**3U rackmount external battery pack for an online UPS**

**Who and why**
- Server-room operators with a 6 to 10 kVA UPS who need longer run time and battery replacement without taking equipment out of the rack.

**Power**
- 240 V nominal, float up to 276 V; 10 kW for at least 3 minutes.
- Our service stock's sealed lead-acid block: 12 V 9 Ah, 151 x 65 x 94 mm, 101 mm with push-on connectors fitted, 2.5 kg.
- One hand action disconnects both poles of the module's own batteries.

**Must fit**
- 19-inch rack, 3U: under 133.35 mm high, through a 450 mm opening, at most 750 mm deep without cables. Rack rails support the side edges.
- Ear kit: four M5 threads a side, 50 and 98 mm behind the front, 20.5 and 65 mm above the underside.
- UPS power: three-pole 75 A connector, minus-earth-plus at 15.2 mm pitch, lock screws M3, 63 mm apart. Modules chain; the lead reaches anywhere on the next 3U unit's rear.
- UPS signal: RJ11 in and out, 10 kilohm across the middle pair per module.

**Handling**
- Whole module at most 80 kg; no service lift above 35 kg, for two people.
- Batteries change from the front aisle, rear cables untouched, with one screwdriver and no loose screws.
- At most 200 N to draw batteries out. Anything heavy stops before it can fall, and stays put with 50 N pressed down on its front.

**Loads and safety**
- Cable pull 100 N; push on the power socket 200 N; push on the switch 50 N.
- May be stored standing on its front end, in its carton.
- A 12 mm finger reaches nothing live.

**Conditions**
- Indoors, 0 to 40 °C, up to 90% humidity. Hydrogen must not collect.

**Volume and maker**
- 2,000 a year.
- Power-equipment maker with machining, sheet metal, welding, painting, wiring and electronics assembly; suppliers for castings, extrusions, mouldings, rubber, springs and plating.

# The design

**Twenty blocks in 3U**

The voltage settles the count: 240 / 12 = 20 blocks, or 50 kg. At 10 kW the string gives 10,000 / 240 = 42 A, rising to 50 A if it sags to 200 V. I use 10 mm² leads throughout, so the worst density is 5 A/mm².

A single battery drawer would weigh 50 kg in blocks alone, against a 35 kg lift. I split the string into two packs of ten, side by side. Each weighs about 29 kg, or 290 N.

The blocks stand upright. Six abreast take 390 mm, which leaves room in a 433 mm case for trays, a divider and guides. Ten blocks in four lengthwise rows would need a 612 mm tray and bring the module to about 765 mm, over the 750 limit. Turning every block crosswise needs ten rows of 65, which is longer still. So each tray has three rows of three lengthwise and the tenth block crosswise at the rear. The tray is 526 mm long, and the space beside the tenth block takes the pack's fuse and plug.

In height I add floor 1.2, slide liner 1.5, tray 1.0, block room 102.5, insulating film 0.5 and lid 1.0. That is 107.7 mm. A 127.8 mm case leaves 19 mm under the cover for a front rail and a catch.

**Getting a pack out from the front**

The case stays in the rack, so a lift-off top is no use for service. The packs slide forward. A loose battery plug at the front would need power leads run forward past the moving pack, and a person would handle a 120 V plug. I use a three-pole drawer connector at the rear of each pack, rated 75 A, with earth making first. It floats 2 mm to take up the tray's play. A bulkhead holds its fixed half and keeps the harness out of the packs' way.

Steel on steel at a friction of 0.6 would need 174 N, plus 45 N to part the connector: 219 N, too much. Polycarbonate liners at about 0.4 bring it to 116 + 45 = 161 N.

A spring-steel leaf on the lid meets the front rail when the pack is 250 mm out. There the pack's centre of mass is about 25 mm inside the sill's front edge; at 270 mm only a few millimetres would be left. With 50 N pressed on the raised handle, the rear of the lid lifts with about 23 N. Flanges on the side guide and divider reach over both lid edges and take that. Pressing the leaf's tongue releases the pack.

At home, a 1.5 mm retaining plate closes each bay. Its toes stand in sill and floor, and two captive screws hold its top. Standing on its front end, the case puts 145 N on each of the plate's two flanges. Even at the flange's top, a screw sees only about 130 N.

**A thin floor on two rack rails**

The 80 kg limit leaves 30 kg for everything except blocks, so I use 1.0 and 1.2 mm sheet for the large pieces and get stiffness from bends. The floor alone cannot span the rack rails. Two packs, 580 N over 430 mm, give about 31 Nm on a section of 622 x 1.2²/6 = 149 mm³: 210 MPa and some 30 mm of sag. The divider therefore doubles as a beam along the middle. Its rear tongues rest in the bulkhead, and its front is welded under the front rail. With the packs home, each half of the floor then sees about 50 MPa and sags about 2 mm. With a pack half out, its 290 N bears near the front edge; the stress there is still to be worked out.

**The rear face**

A two-pole 63 A breaker isolates the string. It clips to a bracket whose upright is itself a 35 mm mounting rail. Beyond the breaker, the outgoing socket and the fixed cable lie in parallel, so modules chain. The socket has its own 2 mm bracket with a strut to the floor, because 200 N on a plug would otherwise work on the 1.2 mm panel. The cable has a moulded PVC bush whose flange is too large for the panel opening. A small board carries two RJ11 jacks, to be wired pin to pin, and will take the 10 kilohm resistor.

**Making it**

Chassis, panel, bulkhead, trays and lids are punched and bent; the cover is punched and stays flat. At 2,000 to 4,000 a year I keep these large blanks off dedicated dies. Laser-cut blanks suit the guides, divider, sill, rail and brackets; threads near bends are drilled and tapped afterwards. The front post is the exception: 4,000 small identical pieces, each with twelve notches and three tapped collars, justify a progressive die. Case parts are DC01 steel, powder coated, with threads and earth points masked; the breaker bracket is black zinc plated and the socket bracket galvanised. Trays and lids are galvanised, so their sliding faces carry no paint.

The front is three identical ABS grilles, 6,000 a year from one mould. Each hooks into a post at one end and has one captive screw at the other. Liners, insulating film and the outgoing socket's cover are die-cut polycarbonate; the pads are die-cut rubber and sponge.

I buy the blocks, breaker, fuses, connectors, jacks, cable, folding handles, insulators, warning label and fasteners. Each pack has its own 63 A fuse.

**Order of assembly**

Clinch nuts and studs go into the chassis first. Panel, guides, sill, divider, rail and posts are welded in, and the case is coated. Detection board, socket with its cover and label, cable and prewired breaker follow, then the earth leads, then the bulkhead with its harness, then the liners. On the bench each tray gets its handles, plug, fuse, pads, blocks and jumpers, and its lid comes down last. The packs slide home; retaining plates, cover and grilles close the case.

**Check against the brief**

- Size: met. 127.8 high (limit 133.35), 433 wide (450), and 679 deep (750) with the breaker lever at its furthest.
- Ear threads and UPS connector: met. The M5 nuts sit 50 and 98 mm behind the front, 20.5 and 65 mm up; the poles run minus-earth-plus at 15.2 mm pitch, between M3 lock nuts 63 mm apart. Signal interface: to be tested, since the board's tracks and resistor are not drawn yet.
- Voltage: met, 240 V; breaker, fuses and power connectors are rated 500 V or more, against 276 V at float.
- Run time: to be tested; I expect about four minutes at 10 kW. The push-on battery terminals carry up to 50 A, so their temperature needs the same test. Blocks give less at 0 °C; the margin over three minutes there must first be worked out from their discharge data.
- Module mass: met. I aim for 66 kg; two packs of 29 and a case of about 12 come to 70, still well under 80.
- Service lift: met, about 29 kg against 35, with a handle at each end.
- Front service: missed in two steps, since the breaker must first be opened at the rear and the lids' screws come loose. From the front, three grille screws and two plate screws free one pack; all are captive with cross recesses. Fitting new blocks on the bench means undoing six lid screws that are not captive. A push-pull cable must work the breaker from behind the grilles, its knob barring the retaining plates until it is off; the route has to be worked out. The lid needs captive screws that pass under the front rail; where their retaining washers can go has to be worked out, since the lid lies flat on the tray's lips.
- Drawing force: estimated at 161 N at the start, and up to 174 N near half out, where the pack's weight is on the steel sill; to be tested.
- Stop and 50 N press: the catch stops the pack at 250 mm, about 25 mm short of its balance, and the flanges hold it; to be tested with real blocks.
- Standing on the front end: to be tested in the carton; the retaining load is 290 N a pack.
- Cable pull: 100 N over about 1,050 mm² of flange is 0.1 MPa. The bush's grip on the cable is to be tested.
- Socket push: to be tested. The bracket's shelf sees about 56 MPa, but how panel and strut share the load below it has to be settled by calculation first.
- Switch push: about 65 MPa in the bracket's upright for a straight push; a sideways push is to be tested.
- Lead reach: 0.6 m against 440 mm in a straight line to the furthest corner. The bends are to be tested.
- Disconnection: met for this module's batteries, as two tied levers open both poles together. A chained module can still keep the outgoing socket live, so a label below it gives warning and, when it is unplugged, a 1.5 mm cover screwed to the lock nuts closes it. With the cover off, the socket's bare contacts must pass the finger test, and so must those of the cable's plug, which is live with it.
- Finger test: missed for now. The drawer connectors are finger-proof, but the bulkhead's handle windows let a hand reach the insulated harness. An insulating screen must close them off behind the folded handles. The outgoing socket's leads pass within a few millimetres of a handle there, so a new route for them has to be worked out. With a lid off, the fuse's bolted ends and the roots of the battery blades are bare and need insulating covers. The test itself follows, with packs in and out.
- Climate: to be tested. Hydrogen: missed for now. The case is unsealed and the grilles are vented, with no fan. But the retaining plates leave only gaps at their edges, and the front rail closes the top, where hydrogen gathers: a vent path must be designed before the test.

Two more weak spots remain. A raised handle puts 145 N on a 49 mm lever, or 7.1 Nm, into a 1.0 mm tray wall. And the front rail needs the cover's help to hold up the divider. Both need a load test. Between each handle and the wall there must first be a steel plate larger than the handle's own, which the bulkhead's windows have to clear; inside, oversize blocks leave no room for one. Its shape has to be worked out, since it brings the handle forward and a hand must still get hold of the folded front handles.

Eight changes are not in the model that follows yet: the breaker's front control, the lids' captive screws, the screen behind the handle windows, the socket leads' new route, the covers for fuses and blades, the vent path, the signal board's tracks and resistor, and the plates under the handles. I hold its release for all eight: six protect people, and the brief asks for the captive screws and the signal.

design.py (build123d, millimetres) builds the pieces and their assembly, and ends with product, the parts list, where each made piece names the folder of its shop programs. Its other words: bodies: what moves as one, the first standing still; joins: how the copies of a body hold; joints: a tree, each at 0 in the pose drawn; after: joints that move first; holds_by: the pair that keeps a setting, or hand, or load; stops: copies that meet at the end of a range; cables: drawn only; order: each copy with the way it comes from, and how far; show: about six seconds of the product at work; limbs: a latch, tab or flap that bends as part of its piece; yearly: how many are made in a year; spec: the ratings, loads, sizes and flows of such a product; turn: leaves its place by turning; tools: tool points with their payload. Part 1 of 2:

FILE: design.py
"""3U external battery module, 240 V 9 Ah: two packs of ten lead-acid blocks in a steel case. The rear faces -y."""

from functools import cache
from itertools import accumulate
from math import cos, radians, sin, tan

from build123d import *


X, Y, Z = Vector(1, 0, 0), Vector(0, 1, 0), Vector(0, 0, 1)
UP, DOWN = (Align.CENTER, Align.CENTER, Align.MIN), (Align.CENTER, Align.CENTER, Align.MAX)

# Sheet metal: every bend has an inner radius of one thickness
T, COVER_T, PACK_T, BRACKET_T, SOCKET_T, RAIL_T = 1.2, 1, 1, 1.5, 2, 2
FLANGE, PANEL_LIP, RELIEF = 15, 22, 1.5
M3, M3_CLEAR, COLLAR_H = 3, 3.4, 1.1  # screws in sheet are tightened to 0.5 Nm
SINK_D, SINK_HOLE = 6, 4.6
CLINCH_M3, CLINCH_M5 = (3, 4.2, 6.3, 1.5), (5, 6.4, 8.7, 2)  # thread, shank, body, height
RIVET_HOLE, RIVET_HEAD = 3.3, 5.8
PAN_M3, PAN_M5 = (3, 5.6, 2.4), (5, 9.5, 3.7)  # ISO 7045: thread, head, height
WAIST_D, WAIST_L, CAPTIVE_THREAD, CAPTIVE_TRAVEL, KEEPER_D, KEEPER_T, FERRULE_HOLE = 2.2, 6.5, 3.5, 4, 6, 0.5, 6.7  # captive M3 screws

# Case
WIDTH, HEIGHT, DEPTH, GRILLE_D = 433, 127.8, 660, 38
CASE_D, TOP, INNER = DEPTH - GRILLE_D, HEIGHT - COVER_T, WIDTH / 2 - T
BETWEEN = WIDTH / 2 - FLANGE - 0.5  # half the room between the top flanges
EAR_NUTS = [(y, z) for y in (562, 610) for z in (20.5, 65)]  # M5, for the ears of a 19 inch rack
WALL_HOLES, WALL_HOLE_D = [(562, 98.5), (562, 120.5)], 3
PEGS_Y, PEG_D, PEG_H, GUIDE_Z = (90, 225, 378, 532), 4, 0.6, 82
SIDE_SCREWS = [(side * 208, y) for side in (-1, 1) for y in (230, 295, 380, 440)]
REAR_SCREWS_X, REAR_ROW_Y = (-181, 0, 181), 95
FRONT_SCREWS_X, FRONT_ROW_Y = (-194, 0, 194), 608
COVER_SCREWS = SIDE_SCREWS + [(x, REAR_ROW_Y) for x in REAR_SCREWS_X] + [(x, FRONT_ROW_Y) for x in FRONT_SCREWS_X]
STUD_AT, STUD_D = (165, 48), 5

# Rear panel: (x, z) of each feature's middle
JACKS_AT, JACK_W, JACK_H, JACK_PITCH, JACK_RISE, STANDOFF_PITCH, STANDOFF_L = (-177, 97), 11.8, 14.4, 11.9, 3, 42, 15
BREAKER_AT, BREAKER_W, BREAKER_L, NOSE_L, NOSE_OUT, LUG_Z = (-70.3, 98.3), 36, 81, 45, 4, 121.5
SOCKET_AT, SOCKET_WINDOW, SOCKET_SCREW_PITCH, SOCKET_SCREW_Z = (95, 105), (50, 17.5), 24, 91
LOCK_NUTS = [(SOCKET_AT[0] + side * 31.5, 102) for side in (-1, 1)]
BUSH_AT, BUSH_W, BUSH_H, BUSH_OUT, CABLE_D = (160, 97), 22.5, 26, 5, 16
BUSH_SCREWS = [(sx * 16.6, sz * 14.1) for sx in (-1, 1) for sz in (-1, 1)]
STANDOFFS = [(JACKS_AT[0] + side * STANDOFF_PITCH / 2, JACKS_AT[1]) for side in (-1, 1)]
SOCKET_SCREWS = [(SOCKET_AT[0] + side * SOCKET_SCREW_PITCH / 2, SOCKET_SCREW_Z) for side in (-1, 1)]
PANEL_SCREWS = [*STANDOFFS, *SOCKET_SCREWS, (BREAKER_AT[0], LUG_Z)]
CLAMP_SCREWS = [(BUSH_AT[0] + x, BUSH_AT[1] + z) for x, z in BUSH_SCREWS]
LEVER_PIVOT, LEVER_L, LEVER_TILT, LEVER_R, LEVER_W = (5, -2), 14, 33, 5.5, 12
TAB_W, LUG_W = 9.8, 12.4

# Behind the rear panel
DIN_W, DIN_Y, SHOULDER_Y, TERMINAL_Y = 35, 54, 10, 34  # EN 60715 rail, 35 x 1.5
BRACKET_Z = BREAKER_AT[1] + BREAKER_W / 2 + 0.4
FOOT_SCREWS = [(side * 10, DIN_Y - 8) for side in (-1, 1)]
STRUT_Y = 42
STRUT_SCREWS = [(side * 16, STRUT_Y + 8) for side in (-1, 1)]
FLOOR_SCREWS = [(BREAKER_AT[0] + x, y, 0) for x, y in FOOT_SCREWS] + [(SOCKET_AT[0] + x, y, 0) for x, y in STRUT_SCREWS]
POLE_PITCH, POLE_H, CONNECTOR_L, MATE_L, CONNECTOR_Y = 15.2, 16.6, 48, 15, 0.5
SOCKET_HOLES = [(-POLE_PITCH / 2, 30), (POLE_PITCH / 2, 30)]
PLUG_SEAT, LOCK_SCREWS = MATE_L + CONNECTOR_Y, [(x - SOCKET_AT[0], SOCKET_AT[1] - z) for x, z in LOCK_NUTS]  # the plug mates upside down
SOCKET_COVER, LABEL, LABEL_Z = (74, 22, BRACKET_T), (60, 20, 0.3), 72
BUSH_FLANGE, BUSH_TAIL_D, BUSH_TAIL_L, CABLE_IN = (43, 38, 3), 22, 11, 30
BOARD_SIZE, BOARD_T, BOARD_HOLE = (52, 24), 1.6, 3.2
JACK_PEGS, JACK_PEG_HOLE = [(side * 3.81, 3.8) for side in (-1, 1)], 2.4
BULKHEAD_Y, BULKHEAD_FOOT, LEAD_D = 76, 13.5, 6.5
BULKHEAD_SCREWS = [(x, BULKHEAD_Y - 7.5, 0) for x in (-195, -110, -30, 30, 110, 195)]  # the outer ones lie over the rack rails
TONGUES_Z, TONGUE_H = (35, 85), 20

# Packs, measured across, from the rear wall and from the underside
BLOCK_W, BLOCK_L, BLOCK_H, BLOCK_ROOM, ROW_PLAY = 65, 151, 94, 102.5, 3  # a block may be 1 over size
BLADE_X, BLADE_Y, BLADE_Z, BLADE_W, BLADE_T, RECEPTACLE_L = 22.5, 60, 97.8, 6.35, 0.8, 20  # 6.35 x 0.8 push-on blades
FILM_T, DIE_R = 0.5, 3
PAD = (20, 60, 8)
END_PAD, END_GAP, END_PADS_Z = (140, 12, 8), 6, (12, 86)  # firm sponge, 100 kPa when squeezed by a quarter: 335 N on 245 N of blocks
TRAY_W, BLOCK_PITCH = 3 * BLOCK_W + ROW_PLAY + 2 * PACK_T, BLOCK_W + ROW_PLAY / 4
TRAY_L = 3 * BLOCK_L + BLOCK_W + END_GAP + 2 * PACK_T
TRAY_H = PACK_T + BLOCK_ROOM + FILM_T
TRAY_LIP, LID_DROP, LID_W = 12, 20, TRAY_W + 0.8 + 2 * PACK_T
LIP_STEP_X, LIP_STUB = 58, 5  # the rear lip is cut back over the crosswise block's plus terminal
LID_L = TRAY_L + TRAY_LIP - PACK_T
LID_SCREWS = [(k * pitch, y) for y, pitch in ((7.5, 50), (LID_L - 4.5, 88)) for k in (-1, 0, 1)]  # the rear ones keep clear of the plus blade
LEAD_IN, LEAD_IN_L, SKIRT_Y = 3, 12, 17
CROSS_AT = (BLOCK_PITCH + (BLOCK_W - BLOCK_L) / 2, PACK_T + END_GAP + BLOCK_W / 2)
BLOCK_STOP_X, BLOCK_STOP = CROSS_AT[0] - BLOCK_L / 2 - 1, (20, 10)
FUSE_AT, FUSE_PITCH, FUSE_BODY, FUSE_TAG, INSULATOR_L, INSERT_L = (56, 52), 63.5, (19, 50), (77, 12.7, 1), 20, 8  # BS 88-4, size FE
FUSE_STUDS, BOND_AT = [(FUSE_AT[0], FUSE_AT[1] + end * FUSE_PITCH / 2) for end in (-1, 1)], (34, 11)  # (y, z) in the side wall
PLUG_X, PLUG_Z, PIN_PITCH, NOSE, SHROUD, DRAWER_FLANGE = -76.5, 44, 14, (18, 46, 24), (24, 52, 40), (24, 74, 6)  # drawer connector: across, high, long
PINS_Z, DRAWER_SCREWS_Z, PLUG_BACK, NOSE_PLAY = (-PIN_PITCH, 0, PIN_PITCH), (-32, 32), 18, 0.7  # plus, earth, minus
HANDLE_Z, HANDLE_PLATE, HANDLE_TOP, BAIL, BAIL_D, BAIL_RISE = 72, (70, 60, 1.5), 18, (94, 44), 6, 4.7  # the plate's top edge is measured from the knuckle
HANDLE_RIVETS = [(side * 25, z) for side in (-1, 1) for z in (-35, 11)]
CATCH_T, CATCH_R, CATCH_W, CATCH_L, CATCH_ROOT, CATCH_RISE, CATCH_TONGUE = 0.8, 4, 50, 100, 28, 6.5, (16, 26)
CATCH_RIVETS_Y = (-CATCH_L - 21, -CATCH_L - 7)
BAYS_X, PACK_Y, PACK_Z = (102.6, -102.6), BULKHEAD_Y + T, T + BRACKET_T
SHIELD_X, SHIELD_Y = TRAY_W / 2 - 2 * PACK_T, (TRAY_L - TRAY_LIP) / 2 - PACK_T  # from the shield's middle
SHIELD_TAB_X, SHIELD_TAB_Y = LIP_STEP_X + 2 * PACK_T, -SHIELD_Y - TRAY_LIP + LIP_STUB
SHIELD = [(-SHIELD_X, -SHIELD_Y), (SHIELD_TAB_X, -SHIELD_Y), (SHIELD_TAB_X, SHIELD_TAB_Y), (SHIELD_X, SHIELD_TAB_Y), (SHIELD_X, SHIELD_Y), (-SHIELD_X, SHIELD_Y)]

# Bays
GUIDES_Y, GUIDE_LOW, GUIDE_REACH, HOLD_DOWN = (81, 603), 72.5, 19.5, (9.4, 12)
HOLD_Z = PACK_Z + TRAY_H + PACK_T + 1.3  # the underside of the flanges over each lid
DIVIDER_Y, DIVIDER_NOSE_Z = (104, GUIDES_Y[1]), (80, 110)
SILL_W, SILL_Y, LINER = 408, GUIDES_Y[1] + 0.5, (170, TRAY_L - 1, BRACKET_T)
BONDS_AT = [(x + PLUG_X + side * 25, 52) for x, side in zip(BAYS_X, (1, -1))]

# Front, behind the grilles
RAIL_Y, RAIL_Z, RAIL_FLANGE, CATCH_NOTCH = CASE_D - 5, 111.5, 40, (22, 6.5)
PACK_OUT = 250  # the catch stops a pack here, about 25 short of its balance
CATCH_Y = RAIL_Y - RAIL_T - PACK_Y - PACK_OUT
PLATE_W, PLATE_Z, PLATE_FLANGE_Z, PLATE_SCREW_Z, PLATE_SCREWS_X = 192, (PACK_Z + 2, 124), 103.5, 117, (-80, 80)
TOE_X, TOE_Y, TOE_SLOT_W, TOE_SLOT_Y = (PLATE_W - BRACKET_T) / 2, (605, 613.5), 3, (603.8, 613.8)
TOE_SLOTS_X = [x + side * TOE_X for x in BAYS_X for side in (-1, 1)]
POST_X, POST_H, POST_TAB = 205.5, 121, 31
HOOK_X, HOOK_SEAT_X, HOOKS_Z, HOOK_PLAY, HOOK_FLARE = 202.5, 208, (-14.5, -8.5, 8.5, 14.5), 0.6, 1
HOOK_T, HOOK_L, HOOK_TOOTH, HOOK_ANGLE = 1.6, 4.4, 3.4, 30

# Grille
GRILLE_H, GRILLE_PITCH, GRILLE_WALL, GRILLE_SKIN, DRAFT = 41.4, 43.2, 2, 3, 0.6
GRILLES_Z = [HEIGHT / 2 + k * GRILLE_PITCH for k in (-1, 0, 1)]
GRILLE_SCREW_X, GRILLE_BORE = -211.5, 7
FIELD_START, FIELD_BEVEL, FIELD_H, MULLION_W = 206.5, 3, 36.6, 5.5
CELL_EDGES = [FIELD_START - s for s in accumulate([0, *[29.5] * 6, MULLION_W, *[30] * 5, *[26.2] * 3])]
CELLS = [(start, end) for start, end in zip(CELL_EDGES, CELL_EDGES[1:]) if start - end > 2 * MULLION_W]
MULLION_X = CELL_EDGES[6] - MULLION_W / 2
CELL_CREST, CELL_TROUGH, CELL_RIB, RIB_DEPTH, VENT_SHARE = 0.8, 6, 2, 0.5, 0.28
SLOTS, SLOT_PITCH, SLOT_H, SLOT_DEPTH = 5, 6.3, 2.8, 1.5


def facing(point, way):
    """The place at point whose z axis looks along way."""
    return Plane(point, z_dir=way).location


def folded(points, t, plane, start, end, radius=None):
    """Sheet along the mid-line points in plane, from start to end on the third axis."""
    sign = sum(plane.z_dir)
    with BuildPart() as strip:
        with BuildSketch(plane.offset(sign * start)):
            with BuildLine():
                FilletPolyline(*points, radius=(radius or t) + t / 2)
            trace(line_width=t)
        extrude(amount=sign * (end - start))
    return strip.part


def block(xs, ys, zs, mode=Mode.ADD):
    """A box between two values on each axis."""
    with Locations(tuple(sum(span) / 2 for span in (xs, ys, zs))):
        Box(*(abs(b - a) for a, b in (xs, ys, zs)), mode=mode)


def about(middle, size):
    return middle - size / 2, middle + size / 2


def holes(points, out, d, depth):
    """Holes into the face that looks along out."""
    with Locations(*[facing(p, out) for p in points]):
        Cylinder(d / 2, depth, align=DOWN, mode=Mode.SUBTRACT)


def collars(points, out, t):
    """Extruded collars on the face that looks along out, tapped M3."""
    with Locations(*[facing(p, out) for p in points]):
        Cylinder((M3 + t) / 2, COLLAR_H, align=UP)
    holes([Vector(p) + out * COLLAR_H for p in points], out, M3, COLLAR_H + t)


def countersinks(points, out, t, d=SINK_D, hole=SINK_HOLE, cone=90):
    holes(points, out, hole, t)
    with Locations(*[facing(p, out) for p in points]):
        Cone(hole / 2, d / 2, (d - hole) / 2 / tan(radians(cone / 2)), align=DOWN, mode=Mode.SUBTRACT)


def rivet_holes(points, out):
    countersinks(points, out, PACK_T, RIVET_HEAD, RIVET_HOLE, 120)


def make_chassis():
    wall, top, lip = WIDTH / 2 - T / 2, TOP - T / 2, WIDTH / 2 - FLANGE
    with BuildPart() as chassis:
        add(folded([(-lip, top), (-wall, top), (-wall, T / 2), (wall, T / 2), (wall, top), (lip, top)], T, Plane.XZ, 0, CASE_D))
        collars([(x, y, TOP - T) for x, y in SIDE_SCREWS], -Z, T)
        for side in (-1, 1):
            outer, out = side * WIDTH / 2, X * side
            holes([(outer, y, z) for y, z in EAR_NUTS], out, CLINCH_M5[1], T)
            holes([(outer, y, z) for y, z in WALL_HOLES], out, WALL_HOLE_D, T)
            with Locations(*[facing((side * INNER, y, GUIDE_Z), -out) for y in PEGS_Y]):
                Cylinder(PEG_D / 2, PEG_H, align=UP)  # half-shears that locate the side guide
            holes([(outer, y, GUIDE_Z) for y in PEGS_Y], out, PEG_D, PEG_H)
        holes([(*at, 0) for at in (STUD_AT, *BONDS_AT)], -Z, STUD_D, T)
        countersinks(FLOOR_SCREWS + BULKHEAD_SCREWS, -Z, T)
        for x in TOE_SLOTS_X:
            block(about(x, TOE_SLOT_W), TOE_SLOT_Y, (0, T), Mode.SUBTRACT)
    return chassis.part


def make_rear_panel():
    side, flat = INNER - T / 2, INNER - 2 * T
    bx, bz = BREAKER_AT
    shelf, window = bz - BREAKER_W / 2, NOSE_L + 1
    with BuildPart() as panel:
        add(folded([(-side, FLANGE), (-side, T / 2), (side, T / 2), (side, FLANGE)], T, Plane.XY, 3 * T, TOP - 2 * T))
        add(folded([(T / 2, TOP / 2), (T / 2, TOP - T / 2), (PANEL_LIP, TOP - T / 2)], T, Plane.YZ, -BETWEEN, BETWEEN))
        add(folded([(T / 2, TOP / 2), (T / 2, 1.5 * T), (FLANGE, 1.5 * T)], T, Plane.YZ, -flat, flat))
        # breaker window, its shelf, and notches for the bracket's tabs
        block(about(bx, window), (0, T), (shelf - 3 * T, BRACKET_Z + 0.3), Mode.SUBTRACT)
        add(folded([(T / 2, TOP / 2), (T / 2, shelf - T / 2), (22, shelf - T / 2)], T, Plane.YZ, *about(bx, window - 2 * RELIEF)))
        for sign in (-1, 1):
            block(about(bx + sign * (DIN_W - TAB_W) / 2, TAB_W + 0.8), (0, T), (bz, BRACKET_Z + BRACKET_T + 0.4), Mode.SUBTRACT)
        with BuildSketch(Plane.XZ):
            with Locations((JACKS_AT[0], JACKS_AT[1] + JACK_RISE)):
                Rectangle(JACK_PITCH + JACK_W + 0.6, JACK_H + 0.6)
            with Locations(SOCKET_AT):
                Rectangle(*SOCKET_WINDOW)
            with Locations(BUSH_AT):
                SlotOverall(BUSH_H + 0.5, BUSH_W + 0.5, rotation=90)
        extrude(amount=-T, mode=Mode.SUBTRACT)
        holes([(x, 0, z) for x, z in LOCK_NUTS], -Y, CLINCH_M3[1], T)
        countersinks([(x, 0, z) for x, z in PANEL_SCREWS + CLAMP_SCREWS], -Y, T)
    return panel.part


def make_cover():
    with BuildPart() as cover:
        block(about(0, WIDTH - 1), (0, CASE_D), (0, COVER_T))
        countersinks([(x, y, COVER_T) for x, y in COVER_SCREWS], Z, COVER_T)
    return cover.part


def make_side_guide():
    """A channel, its web on x = 0, that fits either wall: the lower edge steers the pack, the upper flange holds it down."""
    t, half, middle = BRACKET_T, (GUIDES_Y[1] - GUIDES_Y[0]) / 2, sum(GUIDES_Y) / 2
    reach, low, high = INNER - BAYS_X[0] - TRAY_W / 2 - 0.6, GUIDE_LOW + t / 2, HOLD_Z + t / 2
    with BuildPart() as guide:
        add(folded([(GUIDE_REACH, high), (t / 2, high), (t / 2, low), (reach, low)], t, Plane.XZ, -half, half))
        with BuildSketch(Plane.XY.offset(GUIDE_LOW)):  # lead-in for the pack
            Polygon((reach, half - LEAD_IN_L), (reach, half), (reach - LEAD_IN, half), align=None)
            mirror(about=Plane.XZ)
        extrude(amount=t, dir=Z, mode=Mode.SUBTRACT)
        holes([(0, end * (y - middle), z) for y, z in [WALL_HOLES[0], *[(y, GUIDE_Z) for y in PEGS_Y]] for end in (-1, 1)], -X, PEG_D + 0.3, t)
    return guide.part


def make_hold_down():
    """An angle on the divider, its web on x = 0, that reaches over the lid."""
    (reach, height), half = HOLD_DOWN, (GUIDES_Y[1] - GUIDES_Y[0]) / 2
    return folded([(reach, HOLD_Z + T / 2), (T / 2, HOLD_Z + T / 2), (T / 2, HOLD_Z + height)], T, Plane.XZ, -half, half)


def make_sill():
    """A threshold, level with the liners, behind whose notches the retaining plates stand."""
    with BuildPart() as sill:
        block(about(0, SILL_W), (SILL_Y, CASE_D), (0, BRACKET_T))
        for x in TOE_SLOTS_X:
            block(about(x, TOE_SLOT_W), (SILL_Y, TOE_SLOT_Y[1]), (0, BRACKET_T), Mode.SUBTRACT)
    return sill.part


def make_divider():
    """The floor's backbone: its tongues rest in the bulkhead, and its front tab is welded under the rail."""
    rear, rail, tip = PACK_Y + 0.5, RAIL_Y - RAIL_FLANGE, FLANGE - T
    with BuildPart() as divider:
        add(folded([(0, TOP - 6), (0, 1.5 * T), (tip, 1.5 * T)], T, Plane.XZ, rear, DIVIDER_Y[1]))
        for top, ys in ((TOP, (DIVIDER_Y[0], rail - 2)), (TOP - RAIL_T, (rail + 3, DIVIDER_Y[1]))):
            add(folded([(0, TOP / 2), (0, top - T / 2), (tip, top - T / 2)], T, Plane.XZ, *ys))
        for z in TONGUES_Z:
            block(about(0, T), (BULKHEAD_Y - 1.5, rear), about(z, TONGUE_H))
        block(about(0, T), (DIVIDER_Y[1], RAIL_Y - RAIL_T - 0.5), DIVIDER_NOSE_Z)  # the nose meets the lid's lead-in first
    return divider.part


def make_bulkhead():
    """Its web's rear face lies on y = 0."""
    row = REAR_ROW_Y - BULKHEAD_Y
    with BuildPart() as bulkhead:
        add(folded([(-BULKHEAD_FOOT, 1.5 * T), (T / 2, 1.5 * T), (T / 2, TOP - T / 2), (row + 7, TOP - T / 2)], T, Plane.YZ, -BETWEEN, BETWEEN))
        collars([(x, row, TOP - T) for x in REAR_SCREWS_X], -Z, T)
        collars([(x, y - BULKHEAD_Y, 2 * T) for x, y, _ in BULKHEAD_SCREWS], Z, T)
        for bay in BAYS_X:  # windows for the pack's plug and its rear handle
            plug, handle = PACK_Z + PLUG_Z, PACK_Z + HANDLE_Z
            block(about(bay + PLUG_X, NOSE[0] + 4), (0, T), about(plug, NOSE[1] + 4), Mode.SUBTRACT)
            countersinks([(bay + PLUG_X, T, plug + z) for z in DRAWER_SCREWS_Z], Y, T)
            block(about(bay, BAIL[0] + BAIL_D + 8), (0, T), (handle - BAIL[1] - BAIL_D, handle + HANDLE_TOP + 3), Mode.SUBTRACT)
        for z in TONGUES_Z:
            block(about(0, 2.5), (0, T), about(z, TONGUE_H + 1), Mode.SUBTRACT)
    return bulkhead.part

def make_front_rail():
    """Its front face lies on y = 0. It carries the divider's front end and stops the packs' catches."""
    t, side = RAIL_T, INNER - RAIL_T / 2
    with BuildPart() as rail:
        add(folded([(-side, -20), (-side, -t / 2), (side, -t / 2), (side, -20)], t, Plane.XY, RAIL_Z, TOP - 2 * t))
        add(folded([(-t / 2, RAIL_Z), (-t / 2, TOP - t / 2), (-RAIL_FLANGE, TOP - t / 2)], t, Plane.YZ, -BETWEEN, BETWEEN))
        for bay in BAYS_X:  # the catch's tongue passes here
            block(about(bay, CATCH_NOTCH[0]), (-t, 0), (RAIL_Z, RAIL_Z + CATCH_NOTCH[1]), Mode.SUBTRACT)
        holes([(x, FRONT_ROW_Y - RAIL_Y, TOP) for x in FRONT_SCREWS_X], Z, M3, t)  # tapped
        holes([(bay + x, 0, PLATE_SCREW_Z) for bay in BAYS_X for x in PLATE_SCREWS_X], Y, M3, t)  # tapped
    return rail.part

def make_front_post():
    """Its origin lies on the case's front face, in the middle: either end may be up."""
    half = (HOOK_T + HOOK_PLAY) / 2
    notch = [(POST_X, half + HOOK_FLARE), (HOOK_SEAT_X - 0.7, half), (HOOK_SEAT_X, half)]  # its mouth is flared
    with BuildPart() as post:
        block((POST_X, INNER - 0.2), (-T, 0), about(0, POST_H))
        for z in (-GRILLE_PITCH / 2, GRILLE_PITCH / 2):
            block((INNER - 2.5 * T, INNER), (-T, 0), about(z, POST_TAB + 2 * RELIEF), Mode.SUBTRACT)
            add(folded([(POST_X, -T / 2), (INNER - T / 2, -T / 2), (INNER - T / 2, -FLANGE)], T, Plane.XY, *about(z, POST_TAB)))
        collars([(-GRILLE_SCREW_X, -T, z - HEIGHT / 2) for z in GRILLES_Z], -Y, T)
        with BuildSketch(Plane.XZ):
            with Locations(*[(0, z - HEIGHT / 2 + hook) for z in GRILLES_Z for hook in HOOKS_Z]):
                Polygon(*[(x, -z) for x, z in notch], *notch[::-1], align=None)
        extrude(amount=T, mode=Mode.SUBTRACT)
    return post.part


def make_retaining_plate():
    """Its inner face lies on y = 0. The flanges end 1 before the tray's front wall, and their toes stand in sill and floor."""
    t, reach = BRACKET_T, PACK_Y + TRAY_L + 1 - RAIL_Y
    with BuildPart() as plate:
        add(folded([(-TOE_X, reach), (-TOE_X, t / 2), (TOE_X, t / 2), (TOE_X, reach)], t, Plane.XY, PLATE_Z[0], PLATE_FLANGE_Z))
        block(about(0, PLATE_W - 4 * t), (0, t), PLATE_Z)
        for x in (-TOE_X, TOE_X):
            block(about(x, t), [y - RAIL_Y for y in TOE_Y], (0.3, PLATE_Z[0]))
        holes([(x, t, PLATE_SCREW_Z) for x in PLATE_SCREWS_X], Y, FERRULE_HOLE, t)
    return plate.part


def make_breaker_bracket():
    """Tabs and lug sit in the rear panel; the upright is the breaker's 35 mm rail, and the top rises so that its bend clears the breaker."""
    t, mid = BRACKET_T, BRACKET_Z + BRACKET_T / 2
    with BuildPart() as bracket:
        add(folded([(0, mid), (FLANGE + 5, mid), (DIN_Y + t / 2, mid + t), (DIN_Y + t / 2, T + t / 2), (DIN_Y - 14, T + t / 2)], t, Plane.YZ, *about(0, DIN_W)))
        block(about(0, DIN_W - 2 * TAB_W), (0, T + 2.5 * t), about(mid, t), Mode.SUBTRACT)
        add(folded([(T + t / 2, TOP - 2 * T), (T + t / 2, mid), (FLANGE, mid)], t, Plane.YZ, *about(0, LUG_W)))
        holes([(0, T, LUG_Z)], -Y, M3, t)  # tapped
        holes([(x, y, T) for x, y in FOOT_SCREWS], -Z, M3, t)  # tapped
    return bracket.part


def make_socket_bracket():
    """A shelf for the socket, and a strut that takes the plug's push into the floor."""
    t, shelf, face = SOCKET_T, SOCKET_AT[1] - POLE_H / 2, T + SOCKET_T / 2
    with BuildPart() as bracket:
        add(folded([(42, shelf - t / 2), (face, shelf - t / 2), (face, SOCKET_SCREW_Z - 11), (STRUT_Y, face), (STRUT_Y + 16, face)], t, Plane.YZ, *about(0, 56)))
        holes([(x - SOCKET_AT[0], T, z) for x, z in SOCKET_SCREWS], -Y, M3, t)  # tapped
        holes([(x, CONNECTOR_Y + y, shelf) for x, y in SOCKET_HOLES], Z, M3, t)  # tapped
        holes([(x, y, T) for x, y in STRUT_SCREWS], -Z, M3, t)  # tapped
    return bracket.part


def make_cable_bush():
    """Moulded over the cable, and drafted from x = 0. The flange's face lies on z = 0, the nose looks along -z."""
    w, h, t = BUSH_FLANGE
    nose, tail = -BUSH_OUT - T, t + BUSH_TAIL_L
    with BuildPart() as bush:
        with BuildSketch(Plane.XY.offset(t / 2)):
            SlotOverall(BUSH_H, BUSH_W, rotation=90)
        extrude(amount=nose - t / 2, taper=2)
        fillet(bush.edges().group_by(Axis.Z)[0], 1.5)
        with BuildSketch(Plane.XY.offset(t / 2)):
            Circle(BUSH_TAIL_D / 2)
        extrude(amount=tail - t / 2, taper=2)
        for low, high, mode in ((nose, tail, Mode.INTERSECT), (0, t, Mode.ADD)):  # the ends' draft, then the flange
            with BuildSketch(Plane.YZ):
                with Locations((0, (low + high) / 2)):
                    Rectangle(h, high - low)
            extrude(amount=w / 2, both=True, taper=DRAFT, mode=mode)
        Hole(CABLE_D / 2)
        with BuildSketch():  # open slots for the screws
            with Locations(*[(w / 2 if x > 0 else -w / 2, y) for x, y in BUSH_SCREWS]):
                SlotCenterToCenter(w - 2 * abs(BUSH_SCREWS[0][0]), M3_CLEAR)
        extrude(amount=t, mode=Mode.SUBTRACT)
    return bush.part


def make_clamp_plate():
    with BuildPart() as plate:
        Box(BUSH_FLANGE[0] + 1, BUSH_FLANGE[1] + 1, T, align=UP)
        Hole(BUSH_TAIL_D / 2 + 0.5)
        collars([(x, y, T) for x, y in BUSH_SCREWS], Z, T)
    return plate.part


def make_detection_board():
    with BuildPart() as board:
        with BuildSketch():
            with Locations((0, JACK_RISE)):
                Rectangle(*BOARD_SIZE)
            with GridLocations(STANDOFF_PITCH, 0, 2, 1):
                Circle(BOARD_HOLE / 2, mode=Mode.SUBTRACT)
            with Locations(*[(side * JACK_PITCH / 2 + x, JACK_RISE + y) for side in (-1, 1) for x, y in JACK_PEGS]):
                Circle(JACK_PEG_HOLE / 2, mode=Mode.SUBTRACT)
        extrude(amount=BOARD_T)
    return board.part


def make_tray():
    t = PACK_T
    side, top, front = TRAY_W / 2 - t / 2, TRAY_H - t / 2, TRAY_L - t / 2
    w, length = BLOCK_STOP
    with BuildPart() as tray:
        add(folded([(-side, TRAY_H - t / 2), (-side, t / 2), (side, t / 2), (side, TRAY_H - t / 2)], t, Plane.XZ, 2 * t, TRAY_L - 2 * t))
        add(folded([(TRAY_LIP, top), (t / 2, top), (t / 2, t / 2), (front, t / 2), (front, top), (LID_L, top)], t, Plane.YZ, *about(0, TRAY_W - 4 * t)))
        for way in (-1, 1):  # room for the lid's lead-ins
            block(about(way * side, t), (0, SKIRT_Y), (TRAY_H - LID_DROP - t, TRAY_H), Mode.SUBTRACT)
            block(about(way * side, 2 * (LEAD_IN + t)), (0, TRAY_LIP), (TRAY_H - 2 * t, TRAY_H), Mode.SUBTRACT)
        block((LIP_STEP_X, side), (LIP_STUB, TRAY_LIP), about(top, t), Mode.SUBTRACT)
        collars([(x, y, TRAY_H - t) for x, y in LID_SCREWS], -Z, t)
        block(about(PLUG_X, NOSE[0] + 0.5), (0, t), about(PLUG_Z, NOSE[1] + 0.5), Mode.SUBTRACT)
        countersinks([(PLUG_X, 0, PLUG_Z + z) for z in DRAWER_SCREWS_Z], -Y, t)
        holes([(-TRAY_W / 2, y, z) for y, z in (*FUSE_STUDS, BOND_AT)], -X, STUD_D, t)
        for y, inward in ((t, Y), (TRAY_L - t, -Y)):
            rivet_holes([(x, y, HANDLE_Z + z) for x, z in HANDLE_RIVETS], inward)
        block((BLOCK_STOP_X - length, BLOCK_STOP_X), about(CROSS_AT[1], w), (0, t), Mode.SUBTRACT)
        block(about(BLOCK_STOP_X, t), about(CROSS_AT[1], w), (0, t / 2 + length))  # a lanced tab stops the crosswise block
    return tray.part


def make_lid():
    """Its underside lies on z = 0. The skirts' rear ends turn inward and lead the pack into its bay."""
    t, side, tip = PACK_T, LID_W / 2 - PACK_T / 2, 2.5
    with BuildPart() as lid:
        add(folded([(-side, -LID_DROP), (-side, t / 2), (side, t / 2), (side, -LID_DROP)], t, Plane.XZ, SKIRT_Y, LID_L))
        block(about(0, LID_W - 2 * (LEAD_IN + t)), (0, SKIRT_Y), (0, t))
        for way in (-1, 1):
            add(folded([(way * (side - LEAD_IN), tip), (way * side, tip + LEAD_IN_L), (way * side, LID_L)], t, Plane.XY, -LID_DROP, -3 * t))
        holes([(x, y, t) for x, y in LID_SCREWS], Z, M3_CLEAR, t)
        rivet_holes([(0, CATCH_Y + y, 0) for y in CATCH_RIVETS_Y], -Z)
    return lid.part


def make_catch():
    """A leaf on the lid. Its shoulders, on y = 0, meet the front rail; a finger on the tongue presses them under it."""
    t, (w, length) = CATCH_T, CATCH_TONGUE
    low, high = t / 2, CATCH_RISE + t / 2
    with BuildPart() as catch:
        add(folded([(-CATCH_L - CATCH_ROOT, low), (-CATCH_L, low), (-10, high), (0, high)], t, Plane.YZ, *about(0, CATCH_W), CATCH_R))
        block(about(0, w), (0, length), about(high, t))
        chamfer(catch.edges().filter_by(Axis.Z).group_by(Axis.Y)[-1], 3)
        holes([(0, y, t) for y in CATCH_RIVETS_Y], Z, RIVET_HOLE, t)
    return catch.part


def slab(w, length, t):
    with BuildPart() as cut:
        with BuildSketch():
            RectangleRounded(w, length, DIE_R)
        extrude(amount=t)
    return cut.part


def make_terminal_shield():
    """Its tab lies in the step of the tray's rear lip, over the last plus terminal."""
    with BuildPart() as shield:
        with BuildSketch() as film:
            Polygon(*SHIELD, align=None)
            fillet(film.vertices(), DIE_R)
        extrude(amount=FILM_T)
    return shield.part


def make_socket_cover():
    """Its back lies on z = 0. It closes the outgoing socket while no plug is in."""
    t = SOCKET_COVER[2]
    with BuildPart() as cover:
        add(slab(*SOCKET_COVER))
        holes([(x, -z, t) for x, z in LOCK_SCREWS], Z, M3_CLEAR, t)
    return cover.part


def make_bay_liner():  # a flat sheet
    return slab(*LINER)


def make_top_pad():
    return slab(*PAD)


def make_end_pad():
    return slab(*END_PAD)


def tapered(xs, h, y0, y1, mode=Mode.ADD):
    """A block that spans xs and is h high at y0, and narrows by the mould's draft towards y1."""
    w, lean = abs(xs[1] - xs[0]), abs(y1 - y0) * tan(radians(DRAFT))
    with Locations(Pos(sum(xs) / 2, y0) * Rot(X=0 if y1 > y0 else 180)):
        Wedge(w, abs(y1 - y0), h, lean, lean, w - lean, h - lean, align=(Align.CENTER, Align.MIN, Align.CENTER), mode=mode)


def before_slats(sunk, late=0, longer=0):
    """What lies in front of the slats' curves: each starts level and falls away towards its end."""
    with BuildSketch() as room:
        for start, end in CELLS:
            start, end = start - late, end - longer
            with BuildLine():
                curve = TangentArc((start, GRILLE_D - CELL_CREST - sunk), (end + 0.1, GRILLE_D - CELL_TROUGH - sunk), tangent=(-1, 0))
                Polyline(curve @ 1, (end - 0.2, GRILLE_D + 1), (start + 0.1, GRILLE_D + 1), curve @ 0)
            make_face()
    return room.sketch


@cache
def grille_room():
    """The hollow behind the grille."""
    grown = GRILLE_D * tan(radians(DRAFT))
    with BuildPart() as room:
        tapered(about(0, WIDTH - 2 * GRILLE_WALL), GRILLE_H - 2 * GRILLE_WALL, 0, GRILLE_D - GRILLE_SKIN)
        extrude(before_slats(GRILLE_SKIN, CELL_RIB, CELL_RIB), amount=GRILLE_H / 2, dir=Z, both=True, mode=Mode.SUBTRACT)
        with Locations(facing((GRILLE_SCREW_X, 0, 0), Y)):  # the screw's well
            Cone(GRILLE_BORE / 2 + 1, GRILLE_BORE / 2 + 1 + grown, GRILLE_D, align=UP, mode=Mode.SUBTRACT)
        with Locations(facing((GRILLE_SCREW_X, 0, 0), Y)):  # the captive screw's thread draws back into here
            Cone(KEEPER_D / 2, KEEPER_D / 2 - 0.08, CAPTIVE_TRAVEL + KEEPER_T, align=UP)
        with Locations(*[(0, 0, z) for z in HOOKS_Z]):  # ribs that carry the hooks
            tapered((HOOK_X - grown, WIDTH / 2), HOOK_T + 2 * grown, GRILLE_D, 0, Mode.SUBTRACT)
    return room.part


@cache
def make_grille():
    """Its back lies on y = 0."""
    front, deepest = GRILLE_D + 1, GRILLE_D - CELL_TROUGH - GRILLE_SKIN - 1
    with BuildPart() as field:
        with BuildSketch():
            add(before_slats(0))
            step, bevel = GRILLE_D - SLOT_DEPTH, FIELD_START + FIELD_BEVEL
            Polygon((FIELD_START - 0.2, front), (FIELD_START, step), (FIELD_START + 1, step), (bevel, GRILLE_D), (bevel, front), align=None)
            with Locations((MULLION_X, GRILLE_D)):  # the groove between the mullion's two ribs
                Trapezoid(1.7, 2.4, 87, rotation=180)
        extrude(amount=GRILLE_H / 2, both=True)
        tapered(about(0, WIDTH), FIELD_H, front, deepest, Mode.INTERSECT)
    with BuildPart() as slot:
        with BuildSketch():
            add([before_slats(SLOT_DEPTH, CELL_RIB, -2), before_slats(RIB_DEPTH, -0.2, -2)])
            for start, end in CELLS:  # the last part of each slot goes right through
                vent = VENT_SHARE * (start - end)
                with Locations((end - 0.3 + vent / 2, (front + deepest) / 2)):
                    Trapezoid(vent, front - deepest, 90 - DRAFT, rotation=180)
        extrude(amount=SLOT_H, both=True)
        tapered(about(0, WIDTH), SLOT_H, front, deepest, Mode.INTERSECT)
    with BuildPart() as grille:
        tapered(about(0, WIDTH), GRILLE_H, 0, GRILLE_D)
        fillet(grille.faces().sort_by(Axis.Y)[-1].edges(), 0.6)
        with Locations(facing((GRILLE_SCREW_X, GRILLE_D, 0), Y)):
            deep = GRILLE_D - WAIST_L
            Cone(GRILLE_BORE / 2 - deep * tan(radians(DRAFT)), GRILLE_BORE / 2, deep, align=DOWN, mode=Mode.SUBTRACT)
        holes([(GRILLE_SCREW_X, 0, 0)], -Y, M3_CLEAR, WAIST_L)
        with BuildSketch(*[Plane.XY.offset(z) for z in HOOKS_Z]):  # hooks that reach behind the post
            seat, under, back = HOOK_SEAT_X - HOOK_PLAY, -T - 0.15, -HOOK_L
            tip = seat + HOOK_TOOTH
            Polygon((HOOK_X, 0), (HOOK_X + 0.1, back), (tip - 0.1, back), (tip, under - HOOK_TOOTH * tan(radians(HOOK_ANGLE))), (seat, under), (seat, 0), align=None)
        extrude(amount=HOOK_T / 2, both=True)
        add([field.part, grille_room()], mode=Mode.SUBTRACT)
        with Locations(*[(0, 0, (k - SLOTS // 2) * SLOT_PITCH) for k in range(SLOTS)]):
            add(slot.part, mode=Mode.SUBTRACT)
    return grille.part


# Bought parts


def make_battery_block():
    with BuildPart() as battery:
        Box(BLOCK_W, BLOCK_L, BLOCK_H, align=UP)
        chamfer(battery.edges().group_by(Axis.Z)[0], 1.2)
        block(about(0, BLOCK_W - 6), (3 - BLOCK_L / 2, BLADE_Y - RECEPTACLE_L - 11), (BLOCK_H, BLOCK_H + 0.6))  # the cover over the valves
        for x in (-BLADE_X, BLADE_X):  # minus at -x, plus at +x
            block(about(x, BLADE_W), (BLADE_Y + 4, BLADE_Y + 4 + BLADE_T), (BLOCK_H, BLADE_Z))
            block(about(x, BLADE_W), (BLADE_Y - 8, BLADE_Y + 4 + BLADE_T), about(BLADE_Z, BLADE_T))
    return battery.part


def make_receptacle():
    """Its mouth lies on y = 0, the wire leaves along -y."""
    with BuildPart() as receptacle:
        block(about(0, 8.4), (-RECEPTACLE_L, 0), about(0, 7))
        block(about(0, BLADE_W), (-8, 0), about(0, BLADE_T - 0.04), Mode.SUBTRACT)  # its rolls grip the blade
    return receptacle.part


def connector():
    """A genderless three-pole housing, its mouth on y = 0: tongues above, hoods below."""
    xs = (-POLE_PITCH, 0, POLE_PITCH)
    with BuildPart() as housing:
        with BuildSketch(Plane.XZ):
            RectangleRounded(3 * POLE_PITCH + 1.2, POLE_H, 2.5)
        extrude(amount=-CONNECTOR_L)
        block(about(0, 60), (0, MATE_L), (0.1, POLE_H), Mode.SUBTRACT)
        with BuildSketch(Plane.XZ):
            for x in xs:
                with Locations((x, 0)):
                    Rectangle(12.4, 10.2)
                for key in (-3, 3):
                    Polygon((x + key - 1.8, -5.1), (x + key - 0.9, -6.3), (x + key + 0.9, -6.3), (x + key + 1.8, -5.1), align=None)
            Rectangle(3 * POLE_PITCH + 2, 0.2)
        extrude(amount=-MATE_L, mode=Mode.SUBTRACT)
        for x in xs:
            block(about(x, 12.1), (0, MATE_L), (0.1, 4.2))
            for key in (-3, 3) if x else ():  # the earth pole has no key ribs
                block(about(x + key, 1.6), (0, MATE_L), (4.2, 5.9))
        holes([(x, CONNECTOR_L, 0) for x in xs], Y, 8, 3)
    return housing.part


def make_output_socket():
    with BuildPart() as socket:
        add(connector())
        holes([(x, y, POLE_H / 2) for x, y in SOCKET_HOLES], Z, M3_CLEAR, POLE_H)
    return socket.part


def make_bay_socket():
    """The flange's face lies on y = 0 and the shroud behind it. The middle pin, earth, leads by 3."""
    (w, h, length), depth = SHROUD, NOSE[2] - 0.5
    with BuildPart() as socket:
        block(about(0, DRAWER_FLANGE[0]), (-DRAWER_FLANGE[2], 0), about(0, DRAWER_FLANGE[1]))
        block(about(0, w), (-length, 0), about(0, h))
        block(about(0, NOSE[0] + 2 * NOSE_PLAY), (-depth, 0), about(0, NOSE[1] + 2 * NOSE_PLAY), Mode.SUBTRACT)
        for z in PINS_Z:
            with Locations(facing((0, -depth, z), Y)):
                pin = Cylinder(3, 11 if z else 14, align=UP)
            chamfer(socket.edges().sort_by_distance(pin.faces().sort_by(Axis.Y)[-1].center())[0], 1.5)
        holes([(0, -length, z) for z in PINS_Z], -Y, 8, 3)
        holes([(0, 0, z) for z in DRAWER_SCREWS_Z], Y, M3, DRAWER_FLANGE[2])
    return socket.part

def make_pack_plug():
    """The flange's face lies on y = 0, and the tapered nose looks along -y."""
    (w, h, length), taper = NOSE, 8
    with BuildPart() as plug:
        block(about(0, DRAWER_FLANGE[0]), (0, DRAWER_FLANGE[2]), about(0, DRAWER_FLANGE[1]))
        block(about(0, w), (taper - length, PLUG_BACK), about(0, h))
        extrude(plug.faces().sort_by(Axis.Y)[0], amount=taper, taper=15)
        holes([(0, -length, z) for z in PINS_Z], -Y, 6 + 2 * NOSE_PLAY, 18)
        holes([(0, PLUG_BACK, z) for z in PINS_Z], Y, 8, 3)
        holes([(0, 0, z) for z in DRAWER_SCREWS_Z], -Y, M3, DRAWER_FLANGE[2])
    return plug.part


def make_warning_label():
    return slab(*LABEL)


def make_input_plug():
    with BuildPart() as plug:
        add(connector())
        with BuildSketch(Plane.XZ.offset(6 - CONNECTOR_L)):
            RectangleRounded(52, 22, 5)
        with BuildSketch(Plane.XZ.offset(-35 - CONNECTOR_L)):
            RectangleRounded(24, 22, 10)
        loft()
        with BuildSketch(Plane.XZ.offset(-PLUG_SEAT)):  # the flange that is screwed to the lock nuts beside the socket
            RectangleRounded(76, 22, 4)
        extrude(amount=-WAIST_L)
        with Locations(*[facing((x, PLUG_SEAT + WAIST_L, z), Y) for x, z in LOCK_SCREWS]):
            add(make_captive_screw())
    return plug.part


def make_input_cable():
    """The straight length that the bush is moulded over."""
    with BuildPart() as cable:
        with Locations((0, 0, -BUSH_OUT - T - 4)):
            Cylinder(CABLE_D / 2, BUSH_OUT + T + 4 + CABLE_IN, align=UP)
    return cable.part

def make_breaker():
    """Lying on its side; y is measured from the rear panel's outer face."""
    height, back, poles = about(0, BREAKER_W), DIN_Y + BRACKET_T + 0.1, (-BREAKER_W / 4, BREAKER_W / 4)
    with BuildPart() as breaker:
        block(about(0, NOSE_L), (-NOSE_OUT, SHOULDER_Y), height)
        fillet(breaker.edges().filter_by(Axis.Z).group_by(Axis.Y)[0], 1)
        block(about(0, BREAKER_L), (SHOULDER_Y, back + 3), height)
        block(about(0, DIN_W + 0.2), (DIN_Y, back + 3), height, Mode.SUBTRACT)
        for side in (-1, 1):  # claws behind the rail
            block((side * (DIN_W / 2 - 0.7), side * (DIN_W / 2 + 1)), (back, back + 1.5), about(0, BREAKER_W - 8))
            holes([(side * BREAKER_L / 2, TERMINAL_Y, z) for z in poles], X * side, 11, 4)
            holes([(side * 32, SHOULDER_Y, z) for z in poles], -Y, 7, 4)
        with Locations(*[(*LEVER_PIVOT, z) for z in poles]):
            Cylinder(LEVER_R + 0.05, LEVER_W + 0.1, mode=Mode.SUBTRACT)
    return breaker.part


def make_breaker_lever():
    """Turns about z; the arm looks along -y."""
    with BuildPart() as lever:
        Cylinder(LEVER_R, LEVER_W)
        block(about(0, 4), (2.5 - LEVER_L, 0), about(0, 9))
    return lever.part


def make_breaker_tie_bar():
    with BuildPart() as bar:
        block(about(0, 5.5), about(-LEVER_L, 5), about(0, BREAKER_W - 1))
        fillet(bar.edges().filter_by(Axis.Z), 0.7)
    return bar.part


def make_jack():
    """RJ11 (6P4C), top entry, standing on z = 0 with its latch slot towards +y."""
    top = STANDOFF_L + T
    with BuildPart() as jack:
        Box(JACK_W, JACK_H, top, align=UP)
        block(about(0, 9.85), (-3.5, 3.3), (top - 12.5, top), Mode.SUBTRACT)
        block(about(0, 6.3), (3.3, 4.8), (top - 12.5, top), Mode.SUBTRACT)
        block(about(0, 4.1), (4.8, JACK_H / 2), (top - 12.5, top), Mode.SUBTRACT)
        for k in range(6):  # the comb that guides the contact wires
            block(about((k - 2.5) * 1.02, 0.5), (-6.2, -3.5), (top - 1, top), Mode.SUBTRACT)
        with Locations(*JACK_PEGS):
            Cylinder(JACK_PEG_HOLE / 2 - 0.05, BOARD_T + 1.2, align=DOWN)
    return jack.part


def cross_recess(top):
    with Locations(*[Pos(0, 0, top) * Rot(Z=turn) for turn in (45, 135)]):
        for size, depth in ((3.2, 0.8), (2.2, 1.8)):
            Box(size, 0.8, depth, align=DOWN, mode=Mode.SUBTRACT)


def make_flat_screw(length):
    """M3, countersunk, with an undercut head for thin sheet."""
    with BuildPart() as screw:
        Cylinder(M3 / 2, length, align=DOWN)
        Cone(SINK_D / 2 - 0.9, SINK_D / 2, 0.9, align=DOWN)
        cross_recess(0)
    return screw.part


def make_pan_screw(length, d=PAN_M3[0], head=PAN_M3[1], height=PAN_M3[2]):
    """ISO 7045."""
    with BuildPart() as screw:
        Cylinder(head / 2, height, align=UP)
        fillet(screw.edges().sort_by(Axis.Z)[-1], 0.55 * height)
        Cylinder(d / 2, length, align=DOWN)
        cross_recess(height)
    return screw.part


def make_captive_screw():
    """An M3 pan head on a waisted shank."""
    with BuildPart() as screw:
        add(make_pan_screw(WAIST_L, WAIST_D))
        with Locations((0, 0, -WAIST_L)):
            Cylinder(M3 / 2, CAPTIVE_THREAD, align=DOWN)
    return screw.part


def make_ferrule():
    """The self-clinching body of a captive panel screw; z = 0 is the sheet's far face."""
    with BuildPart() as ferrule:
        with Locations((0, 0, BRACKET_T)):
            Cylinder(4, WAIST_L - BRACKET_T, align=UP)
            Cylinder(FERRULE_HOLE / 2, BRACKET_T - 0.1, align=DOWN)
        Hole(WAIST_D / 2 + 0.1)
        holes([(0, 0, 0)], -Z, M3 + 0.2, CAPTIVE_TRAVEL)  # the thread draws back as far as this step
    return ferrule.part


def make_retaining_washer():
    with BuildPart() as washer:
        Cylinder(KEEPER_D / 2, KEEPER_T, align=UP)
        Hole(WAIST_D / 2 + 0.1)
    return washer.part


def make_clinch_nut(thread, shank, body, height):
    with BuildPart() as nut:
        Cylinder(body / 2, height, align=UP)
        Cylinder(shank / 2, 0.9, align=DOWN)
        Hole(thread / 2)
    return nut.part


def hexagon(flats, height, bore):
    with BuildPart() as prism:
        with BuildSketch():
            RegularPolygon(flats / 2, 6, major_radius=False)
            Circle(bore / 2, mode=Mode.SUBTRACT)
        extrude(amount=height)
    return prism.part


def make_standoff():
    return hexagon(5.5, STANDOFF_L, M3)


def make_earth_nut():
    return hexagon(8, 4.7, STUD_D)


def make_stud(length):
    with BuildPart() as stud:
        Cylinder(STUD_D / 2, length, align=UP)
    return stud.part


def make_toothed_washer():
    with BuildPart() as washer:
        with BuildSketch():
            Circle(5)
            Circle(2.65, mode=Mode.SUBTRACT)
            with PolarLocations(5, 10):
                Rectangle(2.4, 1.2, mode=Mode.SUBTRACT)
        extrude(amount=1)
    return washer.part


def make_ring_terminal():
    with BuildPart() as lug:
        with BuildSketch():
            with Locations((4, 0)):
                SlotOverall(19, 11)
            Circle(2.65, mode=Mode.SUBTRACT)
        extrude(amount=2)
        with Locations(facing((9, 0, 3.4), X)):
            Cylinder(3.4, 11.5, align=UP)
    return lug.part


def make_rivet(grip):
    """Countersunk blind rivet 3.2, as set."""
    sunk = (RIVET_HEAD - 3.2) / 2 / tan(radians(60))
    with BuildPart() as rivet:
        with BuildSketch(Plane.XZ):
            Polygon((0, 0), (0, -grip - 3), (1.7, -grip - 3), (2.3, -grip - 1), (2.3, -grip), (1.6, -grip), (1.6, -sunk), (RIVET_HEAD / 2, 0), align=None)
        revolve(axis=Axis.Z)
    return rivet.part


def make_fuse():
    """A cartridge along x, with a bolt tag on z = 0 at each end."""
    (d, length), (overall, w, t) = FUSE_BODY, FUSE_TAG
    with BuildPart() as fuse:
        with Locations(facing((0, 0, d / 2 + t / 2), X)):
            Cylinder(d / 2, length)
        for end in (-1, 1):
            block((end * (length / 2 - t), end * overall / 2), about(0, w), (0, t))
            block((end * (length / 2 - t), end * length / 2), about(0, w), (0, d / 2))
            holes([(end * FUSE_PITCH / 2, 0, t)], Z, 5.5, t)
    return fuse.part


def make_insulator():
    with BuildPart() as insulator:
        add(hexagon(17, INSULATOR_L, STUD_D))
        with Locations((0, 0, INSULATOR_L / 2)):  # the wall between its two inserts
            Cylinder(STUD_D / 2, INSULATOR_L - 2 * INSERT_L)
    return insulator.part


def make_handle_plate():
    """It lies on z = 0, with its knuckle along x."""
    with BuildPart() as plate:
        with Locations((0, HANDLE_TOP)):
            Box(*HANDLE_PLATE, align=(Align.CENTER, Align.MAX, Align.MIN))
        with Locations(facing((0, 0, BAIL_RISE), X)):
            Cylinder(BAIL_RISE - 0.1, HANDLE_PLATE[0])
            Cylinder(BAIL_D / 2 + 0.1, HANDLE_PLATE[0], mode=Mode.SUBTRACT)
        holes([(x, y, HANDLE_PLATE[2]) for x, y in HANDLE_RIVETS], Z, RIVET_HOLE, HANDLE_PLATE[2])
    return plate.part


def make_handle():
    """A ring of rod that turns about x and hangs along -y."""
    with BuildSketch() as ring:
        RectangleRounded(*BAIL, 10, align=(Align.CENTER, Align.MAX))
    with BuildPart() as bail:
        with BuildSketch(Plane.YZ):
            Circle(BAIL_D / 2)
        sweep(path=ring.wire())
    return bail.part


# Places
PACKS = [Pos(x, PACK_Y, PACK_Z) for x in BAYS_X]
# The blocks of a pack in the order of the string: three rows to and fro from the front, then the crosswise one
BLOCKS = [Pos(way * k * BLOCK_PITCH, TRAY_L - PACK_T - (row + 0.5) * BLOCK_L, PACK_T) * Rot(Z=90 - 90 * way) for row, way in enumerate((1, -1, 1)) for k in (-1, 0, 1)]
BLOCKS.append(Pos(*CROSS_AT, PACK_T) * Rot(Z=-90))
PLUG, BAY_SOCKETS = Pos(PLUG_X, PACK_T, PLUG_Z), [pack * Pos(PLUG_X, -T, PLUG_Z) for pack in PACKS]
HANDLES = [pack * Pos(0, y, HANDLE_Z) * Rot(Z=turn) * Rot(X=90) for pack in PACKS for y, turn in ((TRAY_L, 180), (0, 0))]  # front, rear
CATCH = Pos(0, CATCH_Y, TRAY_H + PACK_T)
# On the inside of the tray's side wall, x up and z inward. Washers are 1 thick, ring terminals 2
*FUSE_FEET, PACK_BOND = [Plane((PACK_T - TRAY_W / 2, y, z), x_dir=Z, z_dir=X).location for y, z in (*FUSE_STUDS, BOND_AT)]
FUSE = FUSE_FEET[0] * Pos(FUSE_PITCH / 2, 0, 1 + INSULATOR_L)
FUSE_RINGS = [FUSE * Pos(end * FUSE_PITCH / 2, 0, FUSE_TAG[2]) * Rot(Z=turn) for end, turn in ((-1, 75), (1, 65))]
BONDS = [pack * PACK_BOND for pack in PACKS] + [Pos(*at, T) * Rot(Z=-90) for at in BONDS_AT]  # the two trays', then the two bays'
BREAKER, SOCKET = Pos(BREAKER_AT[0], 0, BREAKER_AT[1]), Pos(SOCKET_AT[0], 0, SOCKET_AT[1])
LEVER = BREAKER * Pos(*LEVER_PIVOT) * Rot(Z=LEVER_TILT)
BUSH = Pos(BUSH_AT[0], T, BUSH_AT[1]) * Rot(X=-90)
BOARD = Pos(JACKS_AT[0], T + STANDOFF_L + BOARD_T, JACKS_AT[1]) * Rot(X=90)
RINGS = [Pos(*STUD_AT, T + 1), Pos(*STUD_AT, T + 7.7) * Rot(Z=180)]  # the cable's earth under a nut of its own, then the socket's
INPUT_PLUG = Pos(440, 200, 11) * Rot(Z=180)
PLATE_SCREWS = [(bay + x, RAIL_Y + WAIST_L, PLATE_SCREW_Z) for bay in BAYS_X for x in PLATE_SCREWS_X]
GRILLE_SCREWS = [(GRILLE_SCREW_X, CASE_D + WAIST_L, z) for z in GRILLES_Z]

if __name__ == "__main__":
    flat_6, flat_8, pan_6, pan_20, pan_m5 = make_flat_screw(6), make_flat_screw(8), make_pan_screw(6), make_pan_screw(20), make_pan_screw(10, *PAN_M5)
    guide, hold_down, post, plate, grille = make_side_guide(), make_hold_down(), make_front_post(), make_retaining_plate(), make_grille()
    tray, lid, catch, battery, receptacle, pad, end_pad = make_tray(), make_lid(), make_catch(), make_battery_block(), make_receptacle(), make_top_pad(), make_end_pad()
    shield, liner, bay_socket, pack_plug, jack, lever = make_terminal_shield(), make_bay_liner(), make_bay_socket(), make_pack_plug(), make_jack(), make_breaker_lever()
    ear_nut, lock_nut, standoff, nut, ring = make_clinch_nut(*CLINCH_M5), make_clinch_nut(*CLINCH_M3), make_standoff(), make_earth_nut(), make_ring_terminal()
    fuse, insulator, washer, stud_8, stud_10 = make_fuse(), make_insulator(), make_toothed_washer(), make_stud(8), make_stud(10)
    handle, handle_plate, handle_rivet, catch_rivet = make_handle(), make_handle_plate(), make_rivet(PACK_T + HANDLE_PLATE[2]), make_rivet(PACK_T + CATCH_T)
